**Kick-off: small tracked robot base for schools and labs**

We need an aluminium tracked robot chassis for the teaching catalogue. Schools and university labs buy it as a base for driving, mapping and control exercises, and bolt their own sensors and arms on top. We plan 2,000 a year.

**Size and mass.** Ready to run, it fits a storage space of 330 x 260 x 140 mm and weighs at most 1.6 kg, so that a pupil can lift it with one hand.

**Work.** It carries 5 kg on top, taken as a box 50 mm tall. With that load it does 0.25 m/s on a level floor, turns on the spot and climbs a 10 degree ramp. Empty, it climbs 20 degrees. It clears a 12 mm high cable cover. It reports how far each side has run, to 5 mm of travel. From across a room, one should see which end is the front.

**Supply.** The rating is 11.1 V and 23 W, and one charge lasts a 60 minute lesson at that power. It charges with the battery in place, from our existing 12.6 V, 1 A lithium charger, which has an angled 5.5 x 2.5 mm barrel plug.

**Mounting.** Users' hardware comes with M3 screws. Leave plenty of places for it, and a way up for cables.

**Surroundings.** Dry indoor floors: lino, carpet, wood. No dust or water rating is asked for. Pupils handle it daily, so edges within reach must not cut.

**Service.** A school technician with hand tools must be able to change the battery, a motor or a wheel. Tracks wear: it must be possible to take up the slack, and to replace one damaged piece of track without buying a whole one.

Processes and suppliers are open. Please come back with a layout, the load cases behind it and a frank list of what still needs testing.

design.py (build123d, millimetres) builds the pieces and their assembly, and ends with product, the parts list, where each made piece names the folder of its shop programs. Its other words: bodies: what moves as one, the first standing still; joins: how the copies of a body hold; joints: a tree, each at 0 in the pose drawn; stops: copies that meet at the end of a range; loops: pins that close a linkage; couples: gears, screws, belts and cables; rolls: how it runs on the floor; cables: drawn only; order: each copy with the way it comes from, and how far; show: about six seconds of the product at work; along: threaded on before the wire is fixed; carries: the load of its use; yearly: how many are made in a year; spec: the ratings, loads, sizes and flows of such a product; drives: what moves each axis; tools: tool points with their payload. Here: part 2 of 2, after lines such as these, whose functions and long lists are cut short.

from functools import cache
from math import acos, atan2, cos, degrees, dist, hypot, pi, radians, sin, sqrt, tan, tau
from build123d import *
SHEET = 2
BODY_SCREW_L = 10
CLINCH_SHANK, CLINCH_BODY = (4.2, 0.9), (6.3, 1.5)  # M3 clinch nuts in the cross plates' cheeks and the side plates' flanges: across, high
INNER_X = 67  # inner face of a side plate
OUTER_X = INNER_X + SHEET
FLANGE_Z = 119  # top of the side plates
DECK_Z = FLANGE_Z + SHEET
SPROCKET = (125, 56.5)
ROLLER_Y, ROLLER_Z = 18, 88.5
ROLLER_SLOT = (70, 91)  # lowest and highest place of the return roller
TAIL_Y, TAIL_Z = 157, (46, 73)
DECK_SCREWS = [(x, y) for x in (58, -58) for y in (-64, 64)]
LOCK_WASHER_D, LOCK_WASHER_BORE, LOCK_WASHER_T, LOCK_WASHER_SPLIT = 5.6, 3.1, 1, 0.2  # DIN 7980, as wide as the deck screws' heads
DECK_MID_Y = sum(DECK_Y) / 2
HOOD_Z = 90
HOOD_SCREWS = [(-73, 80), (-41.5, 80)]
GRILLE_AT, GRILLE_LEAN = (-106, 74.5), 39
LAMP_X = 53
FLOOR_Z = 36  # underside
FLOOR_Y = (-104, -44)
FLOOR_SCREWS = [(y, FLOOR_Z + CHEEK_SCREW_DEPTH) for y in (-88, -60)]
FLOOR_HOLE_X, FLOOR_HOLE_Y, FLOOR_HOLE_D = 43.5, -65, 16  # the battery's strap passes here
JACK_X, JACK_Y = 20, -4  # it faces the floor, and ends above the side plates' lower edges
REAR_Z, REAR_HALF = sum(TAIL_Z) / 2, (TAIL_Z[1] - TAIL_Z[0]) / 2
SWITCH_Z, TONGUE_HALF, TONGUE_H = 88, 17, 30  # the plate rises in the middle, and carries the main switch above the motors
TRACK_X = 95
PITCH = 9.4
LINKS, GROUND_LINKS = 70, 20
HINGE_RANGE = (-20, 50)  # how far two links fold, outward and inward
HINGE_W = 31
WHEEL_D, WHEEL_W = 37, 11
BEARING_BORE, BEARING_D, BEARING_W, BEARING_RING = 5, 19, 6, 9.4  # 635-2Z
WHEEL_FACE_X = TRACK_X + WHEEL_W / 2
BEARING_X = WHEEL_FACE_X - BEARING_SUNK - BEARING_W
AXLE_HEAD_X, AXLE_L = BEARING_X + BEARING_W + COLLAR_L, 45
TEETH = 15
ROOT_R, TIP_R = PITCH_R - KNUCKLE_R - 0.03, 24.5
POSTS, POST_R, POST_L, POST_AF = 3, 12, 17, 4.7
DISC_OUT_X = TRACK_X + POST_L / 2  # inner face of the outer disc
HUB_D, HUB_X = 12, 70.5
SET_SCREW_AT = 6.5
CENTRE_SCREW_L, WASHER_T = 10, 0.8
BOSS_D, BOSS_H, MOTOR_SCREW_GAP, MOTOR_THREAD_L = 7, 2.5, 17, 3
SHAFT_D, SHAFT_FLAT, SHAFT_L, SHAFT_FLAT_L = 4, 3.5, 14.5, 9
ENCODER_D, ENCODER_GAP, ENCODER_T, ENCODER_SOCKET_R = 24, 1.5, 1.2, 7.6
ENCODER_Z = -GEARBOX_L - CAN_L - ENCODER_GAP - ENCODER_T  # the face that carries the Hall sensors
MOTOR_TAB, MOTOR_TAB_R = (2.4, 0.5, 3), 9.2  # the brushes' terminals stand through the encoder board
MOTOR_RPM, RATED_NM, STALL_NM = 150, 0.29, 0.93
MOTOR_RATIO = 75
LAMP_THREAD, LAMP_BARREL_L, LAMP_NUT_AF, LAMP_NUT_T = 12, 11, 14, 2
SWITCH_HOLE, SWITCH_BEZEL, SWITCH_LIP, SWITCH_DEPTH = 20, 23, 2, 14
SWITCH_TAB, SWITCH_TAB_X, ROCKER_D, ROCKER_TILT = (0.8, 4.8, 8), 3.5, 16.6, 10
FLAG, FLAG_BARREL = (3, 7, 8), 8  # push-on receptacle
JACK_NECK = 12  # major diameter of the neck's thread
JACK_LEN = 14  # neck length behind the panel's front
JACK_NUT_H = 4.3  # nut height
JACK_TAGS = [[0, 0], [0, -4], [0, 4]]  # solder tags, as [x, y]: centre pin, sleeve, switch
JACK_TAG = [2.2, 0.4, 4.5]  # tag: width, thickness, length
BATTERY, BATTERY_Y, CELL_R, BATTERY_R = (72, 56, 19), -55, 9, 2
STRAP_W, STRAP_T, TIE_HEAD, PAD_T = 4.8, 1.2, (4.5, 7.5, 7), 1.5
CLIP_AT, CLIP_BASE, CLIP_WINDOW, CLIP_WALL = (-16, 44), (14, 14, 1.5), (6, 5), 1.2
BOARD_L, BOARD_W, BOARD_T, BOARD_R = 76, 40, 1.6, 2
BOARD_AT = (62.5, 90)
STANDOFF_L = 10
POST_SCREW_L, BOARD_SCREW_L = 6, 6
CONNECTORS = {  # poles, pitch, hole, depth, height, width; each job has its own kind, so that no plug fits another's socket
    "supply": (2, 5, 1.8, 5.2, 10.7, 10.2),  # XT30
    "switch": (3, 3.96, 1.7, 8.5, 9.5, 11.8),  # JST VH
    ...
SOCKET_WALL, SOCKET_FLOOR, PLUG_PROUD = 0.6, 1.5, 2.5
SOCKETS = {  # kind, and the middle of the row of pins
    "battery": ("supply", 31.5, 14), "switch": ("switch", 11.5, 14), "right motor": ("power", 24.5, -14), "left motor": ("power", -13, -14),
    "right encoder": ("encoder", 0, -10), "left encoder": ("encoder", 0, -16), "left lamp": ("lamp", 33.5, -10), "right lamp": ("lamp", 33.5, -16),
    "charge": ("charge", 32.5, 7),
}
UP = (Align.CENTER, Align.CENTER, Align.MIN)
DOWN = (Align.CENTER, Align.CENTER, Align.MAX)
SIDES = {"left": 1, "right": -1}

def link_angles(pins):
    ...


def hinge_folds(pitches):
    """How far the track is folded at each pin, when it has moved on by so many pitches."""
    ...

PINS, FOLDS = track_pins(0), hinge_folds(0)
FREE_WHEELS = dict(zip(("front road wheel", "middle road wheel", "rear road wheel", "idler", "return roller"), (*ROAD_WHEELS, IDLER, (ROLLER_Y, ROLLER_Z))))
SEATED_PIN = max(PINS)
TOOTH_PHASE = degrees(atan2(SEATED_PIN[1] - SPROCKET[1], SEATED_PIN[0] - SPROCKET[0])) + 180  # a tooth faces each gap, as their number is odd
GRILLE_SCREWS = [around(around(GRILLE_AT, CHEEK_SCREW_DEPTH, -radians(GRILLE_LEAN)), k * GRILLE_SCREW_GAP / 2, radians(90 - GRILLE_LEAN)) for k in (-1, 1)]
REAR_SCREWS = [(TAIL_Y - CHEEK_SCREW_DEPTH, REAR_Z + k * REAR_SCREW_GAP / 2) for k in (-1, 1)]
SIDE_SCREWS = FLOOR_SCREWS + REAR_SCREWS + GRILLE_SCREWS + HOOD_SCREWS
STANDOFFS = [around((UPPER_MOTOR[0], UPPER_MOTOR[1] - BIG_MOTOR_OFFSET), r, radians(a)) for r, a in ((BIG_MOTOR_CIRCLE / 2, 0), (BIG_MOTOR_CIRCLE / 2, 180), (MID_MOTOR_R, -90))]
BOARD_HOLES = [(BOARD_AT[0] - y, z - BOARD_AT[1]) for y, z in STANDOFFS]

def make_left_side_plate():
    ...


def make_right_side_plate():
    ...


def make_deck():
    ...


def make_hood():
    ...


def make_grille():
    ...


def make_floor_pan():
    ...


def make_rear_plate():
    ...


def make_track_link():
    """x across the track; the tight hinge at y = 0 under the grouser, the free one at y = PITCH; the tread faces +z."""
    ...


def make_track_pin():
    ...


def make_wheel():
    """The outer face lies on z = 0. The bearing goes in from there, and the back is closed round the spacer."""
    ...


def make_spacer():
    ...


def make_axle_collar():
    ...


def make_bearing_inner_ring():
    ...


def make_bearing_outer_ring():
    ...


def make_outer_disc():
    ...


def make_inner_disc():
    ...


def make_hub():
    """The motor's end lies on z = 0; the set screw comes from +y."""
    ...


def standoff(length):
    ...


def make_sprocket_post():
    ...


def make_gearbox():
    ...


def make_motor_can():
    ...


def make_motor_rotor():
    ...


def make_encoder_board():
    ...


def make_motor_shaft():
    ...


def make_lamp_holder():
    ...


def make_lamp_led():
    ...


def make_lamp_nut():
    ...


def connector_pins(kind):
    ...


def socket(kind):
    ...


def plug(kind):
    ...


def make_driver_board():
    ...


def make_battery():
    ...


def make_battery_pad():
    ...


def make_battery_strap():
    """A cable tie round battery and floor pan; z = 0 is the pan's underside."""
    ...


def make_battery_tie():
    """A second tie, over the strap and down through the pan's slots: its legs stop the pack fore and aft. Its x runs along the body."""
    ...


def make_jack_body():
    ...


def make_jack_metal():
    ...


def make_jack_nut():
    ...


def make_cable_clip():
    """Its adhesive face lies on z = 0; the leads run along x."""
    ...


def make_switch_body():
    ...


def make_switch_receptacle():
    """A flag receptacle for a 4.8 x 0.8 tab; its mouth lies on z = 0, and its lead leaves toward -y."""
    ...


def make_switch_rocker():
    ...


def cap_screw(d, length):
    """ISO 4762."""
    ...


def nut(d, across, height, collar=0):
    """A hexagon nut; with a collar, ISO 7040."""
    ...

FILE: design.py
def make_clinch_nut():
    with BuildPart() as body:
        Cylinder(CLINCH_BODY[0] / 2, CLINCH_BODY[1], align=UP)
        Cylinder(CLINCH_SHANK[0] / 2, CLINCH_SHANK[1], align=DOWN)
        Hole(1.5)
    return body.part


def make_set_screw():
    with BuildPart() as screw:
        Cylinder(1.5, 4, align=DOWN)
        chamfer(screw.edges().group_by(Axis.Z)[0], 0.4)
        with BuildSketch():
            RegularPolygon(0.75, 6, major_radius=False)
        extrude(amount=-1.6, mode=Mode.SUBTRACT)
    return screw.part


def make_lock_washer():
    """Pressed flat under its screw."""
    with BuildPart() as washer:
        Cylinder(LOCK_WASHER_D / 2, LOCK_WASHER_T, align=UP)
        Hole(LOCK_WASHER_BORE / 2)
        with Locations(Location((LOCK_WASHER_D / 2, 0, LOCK_WASHER_T / 2), (30, 0, 0))):
            Box(LOCK_WASHER_D / 2, LOCK_WASHER_SPLIT, 4 * LOCK_WASHER_T, mode=Mode.SUBTRACT)
    return washer.part


def make_centre_washer():
    with BuildPart() as washer:
        Cylinder(4.5, WASHER_T, align=UP)
        Hole(2.15)
    return washer.part


# ---------------------------------------------------------------- places

def outward(side, x, yz, turn=0):
    """A place on that side whose z points out of the body."""
    return Plane((side * x, *yz), x_dir=(0, 1, 0), z_dir=(side, 0, 0)).location * Rot(0, 0, side * turn)


FLIP = Rot(180, 0, 0)
GRILLE_PLACE = Pos(0, *GRILLE_AT) * Rot(90 - GRILLE_LEAN, 0, 0)
FLOOR_PLACE = Pos(0, 0, FLOOR_Z) * Rot(0, 180, 0)
REAR_PLACE = Pos(0, TAIL_Y, REAR_Z) * Rot(-90, 0, 0)
SWITCH_PLACE = REAR_PLACE * Pos(0, REAR_Z - SWITCH_Z, 0)
JACK_PLACE = Pos(-JACK_X, JACK_Y, FLOOR_Z) * FLIP
FLAG_PLACES = [SWITCH_PLACE * Pos(k * SWITCH_TAB_X, 0, -SWITCH_DEPTH - 1) for k in (1, -1)]
LAMP_PLACES = [GRILLE_PLACE * Pos(side * LAMP_X, 0, 0) for side in SIDES.values()]
MOTOR_PLACES = [outward(side, INNER_X, SPROCKET) for side in SIDES.values()]
SPROCKET_PLACES = [outward(side, 0, SPROCKET, TOOTH_PHASE) for side in SIDES.values()]
POST_PLACES = [place * post for place in SPROCKET_PLACES for post in PolarLocations(POST_R, POSTS).local_locations]
AXLE_PLACES = [outward(side, 0, yz) for side in SIDES.values() for yz in FREE_WHEELS.values()]
SIDE_SCREW_PLACES = [outward(side, OUTER_X, yz) for side in SIDES.values() for yz in SIDE_SCREWS]
DECK_SCREW_PLACES = [Pos(x, y, DECK_Z) for x, y in DECK_SCREWS]
LINK_PLACES = [Pos(side * TRACK_X, *yz) * Rot(angle, 0, 0) * Rot(0, 180, 0) for side in SIDES.values() for yz, angle in zip(PINS, link_angles(PINS))]
BOARD_PLACE = Plane((INNER_X - STANDOFF_L, *BOARD_AT), x_dir=(0, -1, 0), z_dir=(-1, 0, 0)).location
SOCKET_PLACES = {name: BOARD_PLACE * Pos(x, y, BOARD_T) for name, (kind, x, y) in SOCKETS.items()}
MOTOR_SOCKET_PLACES = [place * Plane((-ENCODER_SOCKET_R, 0, ENCODER_Z - CONNECTORS["motor"][3] / 2), x_dir=(0, 1, 0), z_dir=(-1, 0, 0)).location for place in MOTOR_PLACES]
PIN_PLACES = [outward(side, TRACK_X + HINGE_W / 2, yz) for side in SIDES.values() for yz in PINS]


def sockets_of(kind):
    return [SOCKET_PLACES[name] for name in SOCKETS if SOCKETS[name][0] == kind]


if __name__ == "__main__":
    link, pin, wheel, spacer, clinch_nut = make_track_link(), make_track_pin(), make_wheel(), make_spacer(), make_clinch_nut()
    inner_ring, outer_ring, collar, post = make_bearing_inner_ring(), make_bearing_outer_ring(), make_axle_collar(), make_sprocket_post()
    axle_screw, axle_nut = cap_screw(5, AXLE_L), nut(5, 8, 4.7, collar=1.5)
    body_screw, post_screw = cap_screw(3, BODY_SCREW_L), cap_screw(3, POST_SCREW_L)
    motor_screw, board_screw = cap_screw(3, SHEET + MOTOR_THREAD_L), cap_screw(3, BOARD_SCREW_L)
    assembly = Compound(children=[
        Pos(OUTER_X, 0, 0) * make_left_side_plate(),  # Left side plate-1
        Pos(-OUTER_X, 0, 0) * make_right_side_plate(),  # Right side plate-1
        Pos(0, 0, FLANGE_Z) * make_deck(),  # Deck-1
        Pos(0, 0, HOOD_Z) * make_hood(),  # Hood-1
        GRILLE_PLACE * make_grille(),  # Grille-1
        FLOOR_PLACE * make_floor_pan(),  # Floor pan-1
        REAR_PLACE * make_rear_plate(),  # Rear plate-1
        *[place * body_screw for place in SIDE_SCREW_PLACES],  # Body screw
        *[place * Pos(0, 0, LOCK_WASHER_T) * body_screw for place in DECK_SCREW_PLACES],  # Body screw
        *[place * make_lock_washer() for place in DECK_SCREW_PLACES],  # Lock washer
        *[place * Pos(0, 0, -2 * SHEET) * FLIP * clinch_nut for place in SIDE_SCREW_PLACES + DECK_SCREW_PLACES],  # Clinch nut
        *[place * make_lamp_holder() for place in LAMP_PLACES],  # Lamp holder
        *[place * make_lamp_led() for place in LAMP_PLACES],  # Lamp LED
        *[place * Pos(0, 0, -SHEET) * FLIP * make_lamp_nut() for place in LAMP_PLACES],  # Lamp nut
        *[place * make_gearbox() for place in MOTOR_PLACES],  # Gearbox
        *[place * make_motor_can() for place in MOTOR_PLACES],  # Motor can
        *[place * make_motor_rotor() for place in MOTOR_PLACES],  # Motor rotor
        *[place * make_encoder_board() for place in MOTOR_PLACES],  # Encoder board
        *[place * socket("motor") for place in MOTOR_SOCKET_PLACES],  # Motor socket
        *[place * plug("motor") for place in MOTOR_SOCKET_PLACES],  # Motor plug
        *[place * Pos(k * MOTOR_SCREW_GAP / 2, 0, SHEET) * motor_screw for place in MOTOR_PLACES for k in (-1, 1)],  # Motor screw
        *[place * Pos(0, 0, INNER_X) * make_motor_shaft() for place in SPROCKET_PLACES],  # Motor shaft
        *[place * Pos(0, 0, HUB_X) * make_hub() for place in SPROCKET_PLACES],  # Hub
        *[place * Pos(0, SHAFT_FLAT - SHAFT_D / 2 + 4, HUB_X + SET_SCREW_AT) * Rot(-90, 0, 0) * make_set_screw() for place in SPROCKET_PLACES],  # Set screw
        *[place * Pos(0, 0, DISC_OUT_X) * make_outer_disc() for place in SPROCKET_PLACES],  # Outer disc
        *[place * Pos(0, 0, DISC_OUT_X - POST_L - SHEET) * make_inner_disc() for place in SPROCKET_PLACES],  # Inner disc
        *[place * Pos(0, 0, DISC_OUT_X - POST_L) * post for place in POST_PLACES],  # Sprocket post
        *[place * Pos(0, 0, TRACK_X) * end * Pos(0, 0, POST_L / 2 + SHEET) * post_screw for place in POST_PLACES for end in (Pos(), FLIP)],  # Post screw
        *[place * Pos(0, 0, DISC_OUT_X + SHEET) * make_centre_washer() for place in SPROCKET_PLACES],  # Centre washer
        *[place * Pos(0, 0, DISC_OUT_X + SHEET + WASHER_T) * cap_screw(4, CENTRE_SCREW_L) for place in SPROCKET_PLACES],  # Centre screw
        *[place * Pos(0, 0, WHEEL_FACE_X) * wheel for place in AXLE_PLACES],  # Wheel
        *[place * Pos(0, 0, BEARING_X) * outer_ring for place in AXLE_PLACES],  # Bearing outer ring
        *[place * Pos(0, 0, BEARING_X) * inner_ring for place in AXLE_PLACES],  # Bearing inner ring
        *[place * Pos(0, 0, OUTER_X) * spacer for place in AXLE_PLACES],  # Spacer
        *[place * Pos(0, 0, BEARING_X + BEARING_W) * collar for place in AXLE_PLACES],  # Axle collar
        *[place * Pos(0, 0, AXLE_HEAD_X) * axle_screw for place in AXLE_PLACES],  # Axle screw
        *[place * Pos(0, 0, INNER_X) * FLIP * axle_nut for place in AXLE_PLACES],  # Axle nut
        *[place * link for place in LINK_PLACES],  # Track link
        *[place * pin for place in PIN_PLACES],  # Track pin
        BOARD_PLACE * make_driver_board(),  # Driver board-1
        *[outward(1, INNER_X - STANDOFF_L, yz) * standoff(STANDOFF_L) for yz in STANDOFFS],  # Board standoff
        *[outward(1, OUTER_X, yz) * board_screw for yz in STANDOFFS],  # Board screw
        *[BOARD_PLACE * Pos(x, y, BOARD_T) * board_screw for x, y in BOARD_HOLES],  # Board screw
        SOCKET_PLACES["battery"] * socket("supply"),  # Supply socket-1
        SOCKET_PLACES["battery"] * plug("supply"),  # Supply plug-1
        SOCKET_PLACES["switch"] * socket("switch"),  # Switch socket-1
        SOCKET_PLACES["switch"] * plug("switch"),  # Switch plug-1
        SOCKET_PLACES["charge"] * socket("charge"),  # Charge socket-1
        SOCKET_PLACES["charge"] * plug("charge"),  # Charge plug-1
        *[place * socket("power") for place in sockets_of("power")],  # Power socket
        *[place * plug("power") for place in sockets_of("power")],  # Power plug
        *[place * socket("encoder") for place in sockets_of("encoder")],  # Encoder socket
        *[place * plug("encoder") for place in sockets_of("encoder")],  # Encoder plug
        *[place * socket("lamp") for place in sockets_of("lamp")],  # Lamp socket
        *[place * plug("lamp") for place in sockets_of("lamp")],  # Lamp plug
        Pos(0, BATTERY_Y, FLOOR_Z + SHEET) * make_battery_pad(),  # Battery pad-1
        Pos(0, BATTERY_Y, FLOOR_Z + SHEET + PAD_T) * make_battery(),  # Battery-1
        Pos(0, FLOOR_HOLE_Y, FLOOR_Z) * make_battery_strap(),  # Battery strap-1
        Pos(0, BATTERY_Y, FLOOR_Z) * Rot(0, 0, 90) * make_battery_tie(),  # Battery tie-1
        outward(1, INNER_X, CLIP_AT) * FLIP * make_cable_clip(),  # Cable clip-1
        SWITCH_PLACE * make_switch_body(),  # Switch body-1
        SWITCH_PLACE * make_switch_rocker(),  # Switch rocker-1
        *[place * make_switch_receptacle() for place in FLAG_PLACES],  # Switch receptacle
        JACK_PLACE * make_jack_body(),  # Charge jack-1
        JACK_PLACE * make_jack_metal(),  # Jack contacts-1
        JACK_PLACE * make_jack_nut(),  # Jack nut-1
    ])


# ---------------------------------------------------------------- pieces and joints

def copies(piece, count, block=0):
    """The names of so many copies of a piece; block counts such runs from the first copy."""
    return [f"{piece}-{block * count + k + 1}" for k in range(count)]


def made(folder, material, finish, **more):
    return {"folder": folder, "material": material, "finish": finish, **more}


def bought(name, material, finish, grams, *threads):
    return {"bought": name, "material": material, "finish": finish, "grams": grams, **({"threads": list(threads)} if threads else {})}


def fastener(name):
    return {"bought": name, "finish": "zinc steel"}


def thread(d, pitch, z0, z1, x=0, male=False):
    return {"male": male, "d": d, "pitch": pitch, "from": [x, 0, z0], "to": [x, 0, z1]}


def brass_standoff(length, grams):
    return bought(f"hexagon standoff M3 x {length}, female-female, {POST_AF} across flats, brass", "brass", "brass", grams, thread(3, 0.5, 0, length))


PLATE = ("aluminium 5052-H32", "aluminium")
GEARMOTOR = "spur gearbox 25 mm, 75:1, with 9 V motor and Hall encoder, 150 rpm, 0.29 N m, 1.2 A"
BEARING = "ball bearing 635-2Z, 5 x 19 x 6"
LAMP = "panel lamp 12 mm, LED, 12 V DC, 20 mA, white"
SWITCH = "snap-in main switch with a round rocker, 20 mm, on-off, 16 A 14 V DC"
JACK = "DC barrel socket, panel 5.5 x 2.5, M12, 24 V 5 A"
TIE = "releasable nylon tie for a battery pack, 4.8 wide, 220 N"

pieces = {
    "Left side plate": made("left_side_plate", *PLATE),
    "Right side plate": made("right_side_plate", *PLATE),
    "Deck": made("deck", *PLATE),
    "Hood": made("hood", *PLATE),
    "Grille": made("grille", *PLATE),
    "Floor pan": made("floor_pan", *PLATE),
    "Rear plate": made("rear_plate", *PLATE),
    "Outer disc": made("outer_disc", *PLATE),
    "Inner disc": made("inner_disc", *PLATE),
    "Hub": made("hub", "aluminium 6061-T6", "aluminium"),
    "Wheel": made("wheel", "ABS", "black plastic"),
    "Spacer": made("spacer", "aluminium 6061-T6", "black anodised"),
    "Axle collar": made("axle_collar", "aluminium 6061-T6", "aluminium"),
    "Track link": made("track_link", "ABS", "black plastic"),
    "Track pin": made("track_pin", "stainless steel 304", "steel"),
    "Driver board": made("driver_board", "FR4", "black plastic"),
    "Gearbox": bought(GEARMOTOR, "steel", "grey steel", 40, *[thread(3, 0.5, 0, -MOTOR_THREAD_L - 1, k * MOTOR_SCREW_GAP / 2) for k in (-1, 1)]),
    "Motor can": bought(GEARMOTOR, "steel", "grey steel", 33),
    "Motor rotor": bought(GEARMOTOR, "steel", "blackened steel", 18),
    "Motor shaft": bought(GEARMOTOR, "steel", "steel", 2),
    "Encoder board": bought(GEARMOTOR, "FR4", "black plastic", 1.5),
    "Motor socket": bought(GEARMOTOR, "pa66", "white plastic", 0.4),
    "Motor plug": bought("plug JST PH, 6 poles, with four crimped leads", "pa66", "white plastic", 0.4),
    "Supply socket": bought("socket XT30UPB-M, 2 poles, 15 A", "pa66", "yellow plastic", 1),
    "Supply plug": bought("plug XT30U-F, 2 poles, 15 A, with soldered leads", "pa66", "yellow plastic", 1),
    "Switch socket": bought("socket JST VH, 3 poles, 10 A", "pa66", "white plastic", 1.1),
    "Switch plug": bought("plug JST VH, 3 poles, 10 A, with two crimped leads", "pa66", "white plastic", 1),
    "Charge socket": bought("socket JST XH, 2 poles, 3 A", "pa66", "white plastic", 0.3),
    "Charge plug": bought("plug JST XH, 2 poles, 3 A, with crimped leads", "pa66", "white plastic", 0.3),
    "Power socket": bought("socket JST VH, 2 poles, 10 A", "pa66", "white plastic", 0.8),
    "Power plug": bought("plug JST VH, 2 poles, 10 A, with crimped leads", "pa66", "white plastic", 0.8),
    "Encoder socket": bought("socket JST PH, 4 poles, 2 A", "pa66", "white plastic", 0.3),
    "Encoder plug": bought("plug JST PH, 4 poles, 2 A, with crimped leads", "pa66", "white plastic", 0.3),
    "Lamp socket": bought("socket JST PH, 2 poles, 2 A", "pa66", "white plastic", 0.2),
    "Lamp plug": bought("plug JST PH, 2 poles, 2 A, with crimped leads", "pa66", "white plastic", 0.2),
    "Battery": bought("lithium-ion battery 3S 18650, 11.1 V, 2.5 Ah, 15 A, with its own balancing and protection board and thermistor", "steel cells in a PVC sleeve", "black plastic", 150),
    "Battery pad": bought("self-adhesive battery pad, EVA foam, 72 x 47 x 1.5", "foam", "light grey rubber", 0.6),
    "Battery strap": {**bought(TIE, "pa66", "black plastic", 1.5), "flexible": True},
    "Battery tie": {**bought(TIE, "pa66", "black plastic", 1.3), "flexible": True},
    "Charge jack": bought(JACK, "pa6, glass-filled", "black plastic", 2.01, thread(JACK_NECK, 1, -JACK_LEN, 0, male=True)),
    "Jack contacts": bought(JACK, "brass, nickel-plated", "nickel", 0.55),
    "Jack nut": bought(JACK, "brass, nickel-plated", "nickel", 2.07, thread(JACK_NECK, 1, -SHEET - JACK_NUT_H, -SHEET)),
    "Cable clip": bought("self-adhesive cable clip, nylon, 14 x 14, for a 6 mm bundle", "pa66", "white plastic", 0.5),
    "Switch body": bought(SWITCH, "pa6", "black plastic", 4.1),
    "Switch rocker": bought(SWITCH, "pc", "black plastic", 1.6),
    "Switch receptacle": bought("insulated flag receptacle 4.8 x 0.8, crimped, 15 A", "pa66", "black plastic", 0.3),
    "Lamp holder": bought(LAMP, "brass, chrome-plated", "chrome", 8, thread(LAMP_THREAD, 1, 0, -LAMP_BARREL_L, male=True)),
    "Lamp LED": bought(LAMP, "pc", "clear", 0.5),
    "Lamp nut": bought("panel nut M12 x 1, brass", "brass, chrome-plated", "chrome", 1.2, thread(LAMP_THREAD, 1, 0, LAMP_NUT_T)),
    "Bearing outer ring": bought(BEARING, "bearing steel 100Cr6", "steel", 6),
    "Bearing inner ring": bought(BEARING, "bearing steel 100Cr6", "steel", 2.3),
    "Sprocket post": brass_standoff(POST_L, 1.8),
    "Board standoff": brass_standoff(STANDOFF_L, 1),
    "Axle screw": fastener(f"ISO4762 M5x{AXLE_L}"),
    "Axle nut": fastener("ISO7040 M5"),
    "Body screw": fastener(f"ISO4762 M3x{BODY_SCREW_L}"),
    "Lock washer": bought("spring lock washer M3, DIN 7980, square section, 3.1 x 5.6 x 1", "zinc steel", "zinc steel", 0.1),
    "Clinch nut": fastener("CLINCH M3"),
    "Motor screw": fastener(f"ISO4762 M3x{SHEET + MOTOR_THREAD_L}"),
    "Post screw": fastener(f"ISO4762 M3x{POST_SCREW_L}"),
    "Board screw": fastener(f"ISO4762 M3x{BOARD_SCREW_L}"),
    "Centre screw": fastener(f"ISO4762 M4x{CENTRE_SCREW_L}"),
    "Centre washer": fastener("ISO7089 M4"),
    "Set screw": {"bought": "ISO4026 M3x4"},
}

BOARD_SOCKETS = [f"{kind.title()} socket-{k + 1}" for kind in CONNECTORS for k in range(len(sockets_of(kind)))]
BOARD_PLUGS = [name.replace("socket", "plug") for name in BOARD_SOCKETS]
CROSS_PLATES = {"Floor pan-1": FLOOR_SCREWS, "Rear plate-1": REAR_SCREWS, "Grille-1": GRILLE_SCREWS, "Hood-1": HOOD_SCREWS}


def at_cheek(piece, plate, s):
    """The screws or nuts of a cross plate, on one side."""
    return [f"{piece}-{s * len(SIDE_SCREWS) + SIDE_SCREWS.index(yz) + 1}" for yz in CROSS_PLATES[plate]]


def at_flange(piece, s):
    """The deck's screws or nuts, on one side; they are counted after those of the cross plates."""
    return [f"{piece}-{len(SIDE_SCREW_PLACES) + k + 1}" for k, (x, _) in enumerate(DECK_SCREWS) if x * (1 - 2 * s) > 0]


CLOSING_PIN = min(range(LINKS), key=lambda k: dist(PINS[k], ((SPROCKET[0] + ROLLER_Y) / 2, FLANGE_Z)))  # goes in last, in the upper rear run
bodies = {"frame": [], "rocker": ["Switch rocker-1"]}
joints = [{"name": "main switch", "type": "hinge", "on": "frame", "moves": "rocker", "at": [0, TAIL_Y, SWITCH_Z], "axis": [-1, 0, 0],
           "range": [0, 2 * ROCKER_TILT], "holds_by": ["Switch rocker-1", "Switch body-1"]}]
joins = [["Switch body-1", "Rear plate-1", "snap"]]
joins += [[tie, held, "tie"] for tie in ("Battery strap-1", "Battery tie-1") for held in ("Battery-1", "Floor pan-1")]
joins += [[name, plate, "press"] for plate in CROSS_PLATES for s in (0, 1) for name in at_cheek("Clinch nut", plate, s)]
joins += [[name, f"{hand.title()} side plate-1", "press"] for s, hand in enumerate(SIDES) for name in at_flange("Clinch nut", s)]
joins += [["Battery pad-1", "Floor pan-1", "glue"], ["Cable clip-1", "Left side plate-1", "glue"]]
joins += [[name, "Driver board-1", "solder"] for name in BOARD_SOCKETS]
# Plugs and receptacles are pushed on by hand, and hold by their sprung contacts and latches
joins += [[a, b, "press"] for a, b in zip(BOARD_PLUGS + copies("Motor plug", 2), BOARD_SOCKETS + copies("Motor socket", 2))]
joins += [[flag, "Switch body-1", "press"] for flag in copies("Switch receptacle", 2)]
couples, drives, stops, loops = [], [], [], []
for s, (hand, side) in enumerate(SIDES.items()):
    n, sprocket, rotor = s + 1, f"{hand} sprocket", f"{hand} rotor"
    bodies[sprocket] = [f"{piece}-{n}" for piece in ("Motor shaft", "Hub", "Set screw", "Outer disc", "Inner disc", "Centre washer", "Centre screw")]
    bodies[sprocket] += copies("Sprocket post", POSTS, s) + copies("Post screw", 2 * POSTS, s)
    bodies[rotor] = [f"Motor rotor-{n}"]
    for name in (sprocket, rotor):
        joints.append({"name": name, "type": "hinge", "on": "frame", "moves": name, "at": [side * INNER_X, *SPROCKET], "axis": [1, 0, 0]})
    drives.append({"joint": sprocket, "by": [f"Gearbox-{n}", f"Motor shaft-{n}"], "rated": RATED_NM, "peak": STALL_NM, "speed": MOTOR_RPM * 6})
    couples.append({"follows": rotor, "drive": sprocket, "ratio": MOTOR_RATIO, "between": [f"Motor rotor-{n}", f"Motor shaft-{n}"], "unit": True})

    # Each track is a closed chain that hinges on every pin, and the sprocket's teeth pull it round.
    # Its first link slides from end to end of the ground run, under the road wheels and guided by its horns; every link does so in its turn.
    links = [f"{hand} link {k + 1}" for k in range(LINKS)]
    joints.append({"name": f"{hand} track", "type": "slide", "on": "frame", "moves": links[0], "at": [side * TRACK_X, *PINS[0]], "axis": [0, 1, 0],
                   "range": [0, (GROUND_LINKS - 1) * PITCH]})
    for k, (link, pin) in enumerate(zip(copies("Track link", LINKS, s), copies("Track pin", LINKS, s))):
        bodies[links[k]] = [link, pin]
        joins.append([pin, link, "press"])
    for k in [*range(1, CLOSING_PIN), 0, *range(LINKS - 1, CLOSING_PIN, -1)]:
        on, moves, way = (links[k - 1], links[k], 1) if 0 < k < CLOSING_PIN else (links[k], links[k - 1], -1)
        joints.append({"name": f"{hand} pin {k + 1}", "type": "hinge", "on": on, "moves": moves, "at": [side * TRACK_X, *PINS[k]], "axis": [way, 0, 0],
                       "range": [end - FOLDS[k] for end in HINGE_RANGE], "limp": True})
    couples.append({"follows": f"{hand} track", "drive": sprocket, "ratio": TEETH * PITCH / 360,
                    "between": [copies("Track link", LINKS, s)[PINS.index(SEATED_PIN)], f"Outer disc-{n}"]})
    loops.append({"between": links[CLOSING_PIN - 1:CLOSING_PIN + 1], "at": [side * TRACK_X, *PINS[CLOSING_PIN]], "axis": [1, 0, 0]})

    # The return roller's axle is clamped anywhere in its slot, and a new track stops it 2.5 below the top.
    # The idler's axle is clamped at the back of its slot; only a worn track lets it forward, so it has no joint here
    tensioner, axle = f"{hand} tensioner", n * len(FREE_WHEELS)
    top_link = min(range(LINKS), key=lambda k: dist((Vector(PINS[k]) + Vector(PINS[(k + 1) % LINKS])) / 2, (ROLLER_Y, ROLLER_Z + WHEEL_D, 0)))
    bodies[tensioner] = [f"{piece}-{axle}" for piece in ("Axle screw", "Axle collar", "Bearing inner ring", "Spacer", "Axle nut")]
    stops += [{"joint": tensioner, "at": ROLLER_SLOT[0] - ROLLER_Z, "between": [f"Axle screw-{axle}", f"{hand.title()} side plate-1"]},
              {"joint": tensioner, "at": 0, "between": [f"Wheel-{axle}", copies("Track link", LINKS, s)[top_link]]}]
    joints.append({"name": tensioner, "type": "slide", "on": "frame", "moves": tensioner, "at": [side * INNER_X, ROLLER_Y, ROLLER_Z], "axis": [0, 0, 1],
                   "range": [ROLLER_SLOT[0] - ROLLER_Z, 0], "holds_by": [f"Axle nut-{axle}", f"{hand.title()} side plate-1"]})

    for k, (role, yz) in enumerate(FREE_WHEELS.items(), s * len(FREE_WHEELS)):
        name, ring = f"{hand} {role}", f"Bearing outer ring-{k + 1}"
        bodies[name] = [f"Wheel-{k + 1}", ring]
        joins.append([ring, f"Wheel-{k + 1}", "press"])
        joints.append({"name": name, "type": "hinge", "on": tensioner if k + 1 == axle else "frame", "moves": name, "at": [side * TRACK_X, *yz], "axis": [1, 0, 0]})


# ---------------------------------------------------------------- order of assembly
# Axle nuts take 1.5 N m and all M3 0.6 N m. Every screw without a locknut is set with threadlocker.
# The clinch nuts are pressed in after anodising. The cross plates go onto the left side plate, and the right one is laid on their cheeks.
# Each track is set with 2.5 mm of sag in its upper runs, which spares the gearbox's bush.

def put(names, way=None, travel=20):
    return {"put": list(names), **({"from": list(way), "travel": travel} if way else {})}


def heading(place, sign=1):
    return [round(sign * v, 4) for v in place.z_axis.direction]


def steer(names, way, travel, *moves):
    """Pieces that reach their place from inside the body, by these further moves outward."""
    return {"put": list(names), "path": [[travel * v for v in way], *map(list, moves)]}


def with_clinch_nuts(plate):
    return [put([plate]), *[put(at_cheek("Clinch nut", plate, s), (-side, 0, 0), 8) for s, side in enumerate(SIDES.values())]]


def screw_on(plate, s):
    return put(at_cheek("Body screw", plate, s), (1 - 2 * s, 0, 0), 12)


def side_with_motor(s, side):
    unit = ("Gearbox", "Motor can", "Motor rotor", "Motor shaft", "Encoder board", "Motor socket")
    return [put([f"{part}-{s + 1}" for part in unit], (-side, 0, 0)), put(copies("Motor screw", 2, s), (side, 0, 0), 8)]


def wheel_on_axle(k, name, out, inward):
    bearing = [f"Bearing outer ring-{k + 1}", f"Bearing inner ring-{k + 1}"]
    steps = [put([f"Wheel-{k + 1}"]), put(bearing, out, 10), put([f"Axle collar-{k + 1}"], out, 5),
             put([f"Axle screw-{k + 1}"], out, AXLE_L + 2), put([f"Spacer-{k + 1}"], inward, AXLE_L)]
    return [{"group": name, "steps": steps}, put([f"@{name}"], out, 15), put([f"Axle nut-{k + 1}"], inward, 11)]

def sprocket_on_shaft(s, name, out, inward):
    screws, n = copies("Post screw", 2 * POSTS, s), s + 1
    steps = [put([f"Outer disc-{n}"]), put(copies("Sprocket post", POSTS, s), inward, 5), put(screws[::2], out, 8), put([f"Inner disc-{n}"], inward, 5),
             put(screws[1::2], inward, 8), put([f"Hub-{n}"], inward, 25), put([f"Centre washer-{n}"], out, 5), put([f"Centre screw-{n}"], out, 12)]
    return [{"group": name, "steps": steps}, put([f"@{name}"], out, 15), put([f"Set screw-{n}"], heading(SPROCKET_PLACES[s] * Rot(-90, 0, 0)), 6)]


def track_round_wheels(s, out):
    """The links are pinned into a strip on the bench, wrapped round the wheels with the return roller lowered, and closed on the upper run;
    here each link and its pin go straight to their place"""
    def pin(k):
        return put([f"Track pin-{k + 1}"], out, HINGE_W + 2)

    first, *laid, last = [s * LINKS + (CLOSING_PIN + k) % LINKS for k in range(LINKS)]
    steps = [put([f"Track link-{first + 1}"], heading(LINK_PLACES[first]), 10)]
    for k in laid:
        steps += [put([f"Track link-{k + 1}"], heading(LINK_PLACES[k]), 10), pin(k)]
    swing = {"at": list(LINK_PLACES[last].position), "axis": [1, 0, 0], "angle": 45}
    closing = steer([f"Track link-{last + 1}"], heading(LINK_PLACES[last] * Rot(-90 - swing["angle"], 0, 0)), 5, [50 * v for v in out])
    return steps + [{**closing, "turn": swing}, pin(last), pin(first)]


order = [
    {"group": "board", "steps": [put(["Driver board-1"]), put(BOARD_SOCKETS, (-1, 0, 0), 6)]},
    {"group": "right side", "steps": [put(["Right side plate-1"]), put(at_flange("Clinch nut", 1), (0, 0, -1), 8), *side_with_motor(1, -1)]},
    {"group": "floor", "steps": [
        *with_clinch_nuts("Floor pan-1"),
        put(["Charge jack-1", "Jack contacts-1"], (0, 0, -1), 25), put(["Jack nut-1"], (0, 0, 1)),
        put(["Battery pad-1"], (0, 0, 1)), put(["Battery-1"], (0, 0, 1)), {"put": ["Battery strap-1"], "in_place": "tied"}, {"put": ["Battery tie-1"], "in_place": "tied"},
    ]},
    {"group": "tail", "steps": [
        *with_clinch_nuts("Rear plate-1"), put(["Switch body-1", "Switch rocker-1"], (0, 1, 0), 25), put(copies("Switch receptacle", 2), (0, -1, 0), 10),
    ]},
    {"group": "nose", "steps": [
        *with_clinch_nuts("Grille-1"), *[put([f"Lamp holder-{n}", f"Lamp LED-{n}"], heading(GRILLE_PLACE), 15) for n in (1, 2)],
        put(copies("Lamp nut", 2), heading(GRILLE_PLACE, -1)),
    ]},
    {"group": "hood", "steps": with_clinch_nuts("Hood-1")},
    put(["Left side plate-1"]), put(at_flange("Clinch nut", 0), (0, 0, -1), 8), put(["Cable clip-1"], (-1, 0, 0)), *side_with_motor(0, 1),
    put(copies("Board standoff", len(STANDOFFS)), (-1, 0, 0), 5), put(copies("Board screw", len(STANDOFFS)), (1, 0, 0), 8),
    put(["@board"], (-1, 0, 0)), put(copies("Board screw", len(STANDOFFS), 1), (-1, 0, 0), 15),
    put(["@floor"], (-1, 0, 0)), screw_on("Floor pan-1", 0), put(["@tail"], (0, 1, 0), 25), screw_on("Rear plate-1", 0),
    put(["@nose"], (-1, 0, 0)), screw_on("Grille-1", 0), put(["@hood"], (-1, 0, 0)), screw_on("Hood-1", 0), put(BOARD_PLUGS, (-1, 0, 0), 15),
    put(["@right side"], (-1, 0, 0), 65), *[screw_on(plate, 1) for plate in CROSS_PLATES], put(copies("Motor plug", 2), (0, -1, 0), 10),
    put(["Deck-1"], (0, 0, 1)), put(copies("Lock washer", len(DECK_SCREWS)), (0, 0, 1), 5),
    put(at_flange("Body screw", 0) + at_flange("Body screw", 1), (0, 0, 1), 12),
]
for s, (hand, side) in enumerate(SIDES.items()):
    out, inward = (side, 0, 0), (-side, 0, 0)
    for k, role in enumerate(FREE_WHEELS, s * len(FREE_WHEELS)):
        order += wheel_on_axle(k, f"{hand} {role}", out, inward)
    order += sprocket_on_shaft(s, f"{hand} sprocket", out, inward) + track_round_wheels(s, out)


# ---------------------------------------------------------------- cables

def lead(d, colour, *corners):
    """A lead in the frame through these corners, each rounded to a little over three diameters."""
    points = [Vector(corner) for corner in corners]
    ways = [(b - a).normalized() for a, b in zip(points, points[1:])]
    through = [(points[0], ways[0])]
    for corner, a, b in zip(points[1:], ways, ways[1:]):
        reach = 3.5 * d * tan(radians(a.get_angle(b)) / 2)
        through += [(corner - a * reach, a), (corner + b * reach, b)]
    through.append((points[-1], ways[-1]))
    return {"d": d, "finish": f"{colour} plastic", "through": [["frame", list(point), list(way)] for point, way in through]}


def plug_back(place, kind, along):
    return tuple((place * Pos(along, 0, CONNECTORS[kind][4] + PLUG_PROUD)).position)


def board_pole(name, pole=None):
    kind = SOCKETS[name][0]
    return plug_back(SOCKET_PLACES[name], kind, 0 if pole is None else connector_pins(kind)[pole])


def through_clip(pole, rise):
    """The lane of a lead from the nose, so high over the clip's middle."""
    x = INNER_X - CLIP_BASE[2] - 1.2 - 2.2 * pole
    return [(x, CLIP_AT[0] + k * CLIP_BASE[0], CLIP_AT[1] + rise) for k in (-1, 1)]


POWER_WIRE, CHARGE_WIRE, LAMP_WIRE, ENCODER_CABLE = 1.7, 1.3, 1.1, 2.4  # 0.75 mm2; 0.25 mm2; 0.14 mm2; four cores of 0.08 mm2
LOOM_X = 54  # the leads from the nose gather here, clear of the floor pan's screws

# Rails and loads:
#   VBAT   11.1 V (12.6 V full) from the battery, 9.4 A with both motors at their limit: battery leads, XT30, fuse F1 (10 A), switch leads, main switch.
#   CHARGE 12.6 V, 1 A from a plug-in lithium charger: charge jack, charge leads, fuse F3 (2 A), diode D2, F1, battery. It charges with the main switch off;
#          the diode keeps the jack's pin dead and blocks a reversed plug. The pack's own board balances the cells and reads their thermistor.
#   VM     VBAT behind the main switch, which so cuts both drives. It feeds the bridges, the lamps' fuse and the converter.
#   VLAMP  VM behind the fuse F2 (0.5 A): left and right lamp, 20 mA, two lamp leads each.
#   +3V3   0.4 A from the converter U3: the radio controller U4, the limiter U5 and both encoders.
#   Left and right motor, 1.2 A at work and 4.5 A stalled: bridge U1 or U2 (DRV8874, 6 A, with short-circuit and thermal cut-out), pulsed to a mean
#   of 9 V at most. Each chops at 4.6 A, and U5 winds that limit down to 1.24 A within seconds of an overload, without the controller.
#   U4 reads both currents, and ramps the speed at 1.5 m/s2; a full payload centred on the deck's rear edge would lift the nose at 2.1.
#   Two motor leads each are soldered to the motor's terminals, since its own plug bears only 2 A.
#   Left and right encoder, 3.3 V, 10 mA: two inputs of U4 each, by a four-core cable from the motor's plug.
#   There are no brakes, fans or stop buttons.
cables = []
for pole, colour in enumerate(("red", "black")):
    x, y, z = board_pole("battery", pole)
    start_y, run_x, run_z = FLOOR_HOLE_Y + 8 + 3 * pole, LOOM_X - 3 * pole, CLIP_AT[1] - 1.8
    cables.append(lead(POWER_WIRE, colour, (BATTERY[0] / 2, start_y, run_z + 2), (run_x, start_y, run_z + 2), (run_x, FLOOR_Y[1] + 2 * pole, run_z),
                       *through_clip(pole, -1.8), (x - 12, y, run_z + 14), (x - 12, y, z), (x, y, z)))
    x, y, z = board_pole("switch", 2 * pole)
    fx, fy, fz = (FLAG_PLACES[pole] * Pos(0, -FLAG_BARREL, -FLAG[2] / 2)).position
    cables.append(lead(POWER_WIRE, "black", (fx, fy, fz), (fx, fy, z), (x - 12 - 4 * pole, y, z), (x, y, z)))
    x, y, z = board_pole("charge", pole)
    jx, jy, jz = (JACK_PLACE * Pos(*JACK_TAGS[pole], -JACK_LEN - JACK_TAG[2])).position
    riser_x, riser_y = x - 10 - 3 * pole, CLIP_AT[0] + 36
    cables.append(lead(CHARGE_WIRE, colour, (jx, jy, jz), (jx, jy, jz + 6), (riser_x, riser_y + pole, jz + 6), (riser_x, riser_y + pole, z - 12), (riser_x, y, z), (x, y, z)))
    for s, (hand, side) in enumerate(SIDES.items()):
        x, y, z = board_pole(f"{hand} motor", pole)
        mx, my, mz = (MOTOR_PLACES[s] * Pos(-MOTOR_TAB[0] / 2, side * (1 - 2 * pole) * MOTOR_TAB_R, ENCODER_Z - MOTOR_TAB[2] / 2)).position
        cables.append(lead(POWER_WIRE, colour, (mx, my, mz), (mx, my - 22 - 8 * pole - 14 * s, mz), (x - 8 - 6 * s, y, z), (x, y, z)))
        x, y, z = board_pole(f"{hand} lamp", pole)
        lx, ly, lz = (LAMP_PLACES[s] * Pos(2.5 - 5 * pole, 0, -LAMP_BARREL_L)).position
        _, by, bz = (LAMP_PLACES[s] * Pos(0, 0, -LAMP_BARREL_L - 7)).position
        run_x, riser_x, riser_z = LOOM_X + 2 - 2 * pole, x - 9 + 3 * s, CLIP_AT[1] + 24 - 8 * s
        cables.append(lead(LAMP_WIRE, colour, (lx, ly, lz), (lx, by, bz), (lx, by + 12 + 2 * pole, bz + 3 - 3 * s), (run_x, FLOOR_Y[1] - 12 + 2 * pole, bz + 3 - 3 * s),
                           *through_clip(pole, 2 - 1.8 * s), (riser_x, y, riser_z), (riser_x, y, z), (x, y, z)))
for s, hand in enumerate(SIDES):
    x, y, z = board_pole(f"{hand} encoder")
    mx, my, mz = plug_back(MOTOR_SOCKET_PLACES[s], "motor", 0)
    cables.append(lead(ENCODER_CABLE, "grey", (mx, my, mz), (mx, my - 10, mz), (x - 22, y + 12, z), (x - 12, y, z), (x, y, z)))


# ---------------------------------------------------------------- product

def drive_to(pitches):
    """Both sprockets have run their tracks so many pitches from the start: the links fold round the wheels, and turn them."""
    distance, folds = pitches * PITCH, hinge_folds(pitches)
    values = {role: degrees(distance / (WHEEL_D / 2)) for role in FREE_WHEELS}
    values |= {f"pin {k + 1}": folds[k] - FOLDS[k] for k in range(LINKS) if k != CLOSING_PIN}
    move = {f"{hand} {name}": round(value, 3) for hand in SIDES for name, value in values.items()}
    return {"move": {"roll": round(tau * TIP_R * pitches / TEETH, 3), **move}, "seconds": PITCH / SHOW_STEPS / SHOW_SPEED, "steady": True}


SHOW_STEPS, SHOW_SPEED = 4, 65
show_run = [k / SHOW_STEPS for k in range(SHOW_STEPS * (GROUND_LINKS - 1) + 1)]
PAYLOAD_KG = 5
CHASSIS_GRAMS, EQUIPMENT_GRAMS = 1200, 160

product = {
    "name": "Aluminium tracked robot chassis",
    "yearly": 2000,
    "pieces": pieces,
    "bodies": bodies,
    "joins": joins,
    "joints": joints,
    "stops": stops,
    "loops": loops,
    "couples": couples,
    "drives": drives,
    "rolls": {"along": [0, -1, 0], "wheels": [[f"{hand} sprocket", f"Outer disc-{s + 1}"] for s, hand in enumerate(SIDES)]},
    "tools": [{"on": "Deck-1", "at": [0, DECK_MID_Y, DECK_Z], "payload_kg": PAYLOAD_KG}],
    "carries": [{"on": ["Deck-1"], "newtons": round(PAYLOAD_KG * 9.81)}],
    "cables": cables,
    "order": order,
    "show": [{"move": {"main switch": 2 * ROCKER_TILT}, "seconds": 0.3}, {"light": True, "seconds": 0.4}, *map(drive_to, show_run[1:] + show_run[-2::-1])],
    "spec": {"size": [300, 240, 120], "grams": CHASSIS_GRAMS + EQUIPMENT_GRAMS, "volts": 11.1, "watts": 23},
}
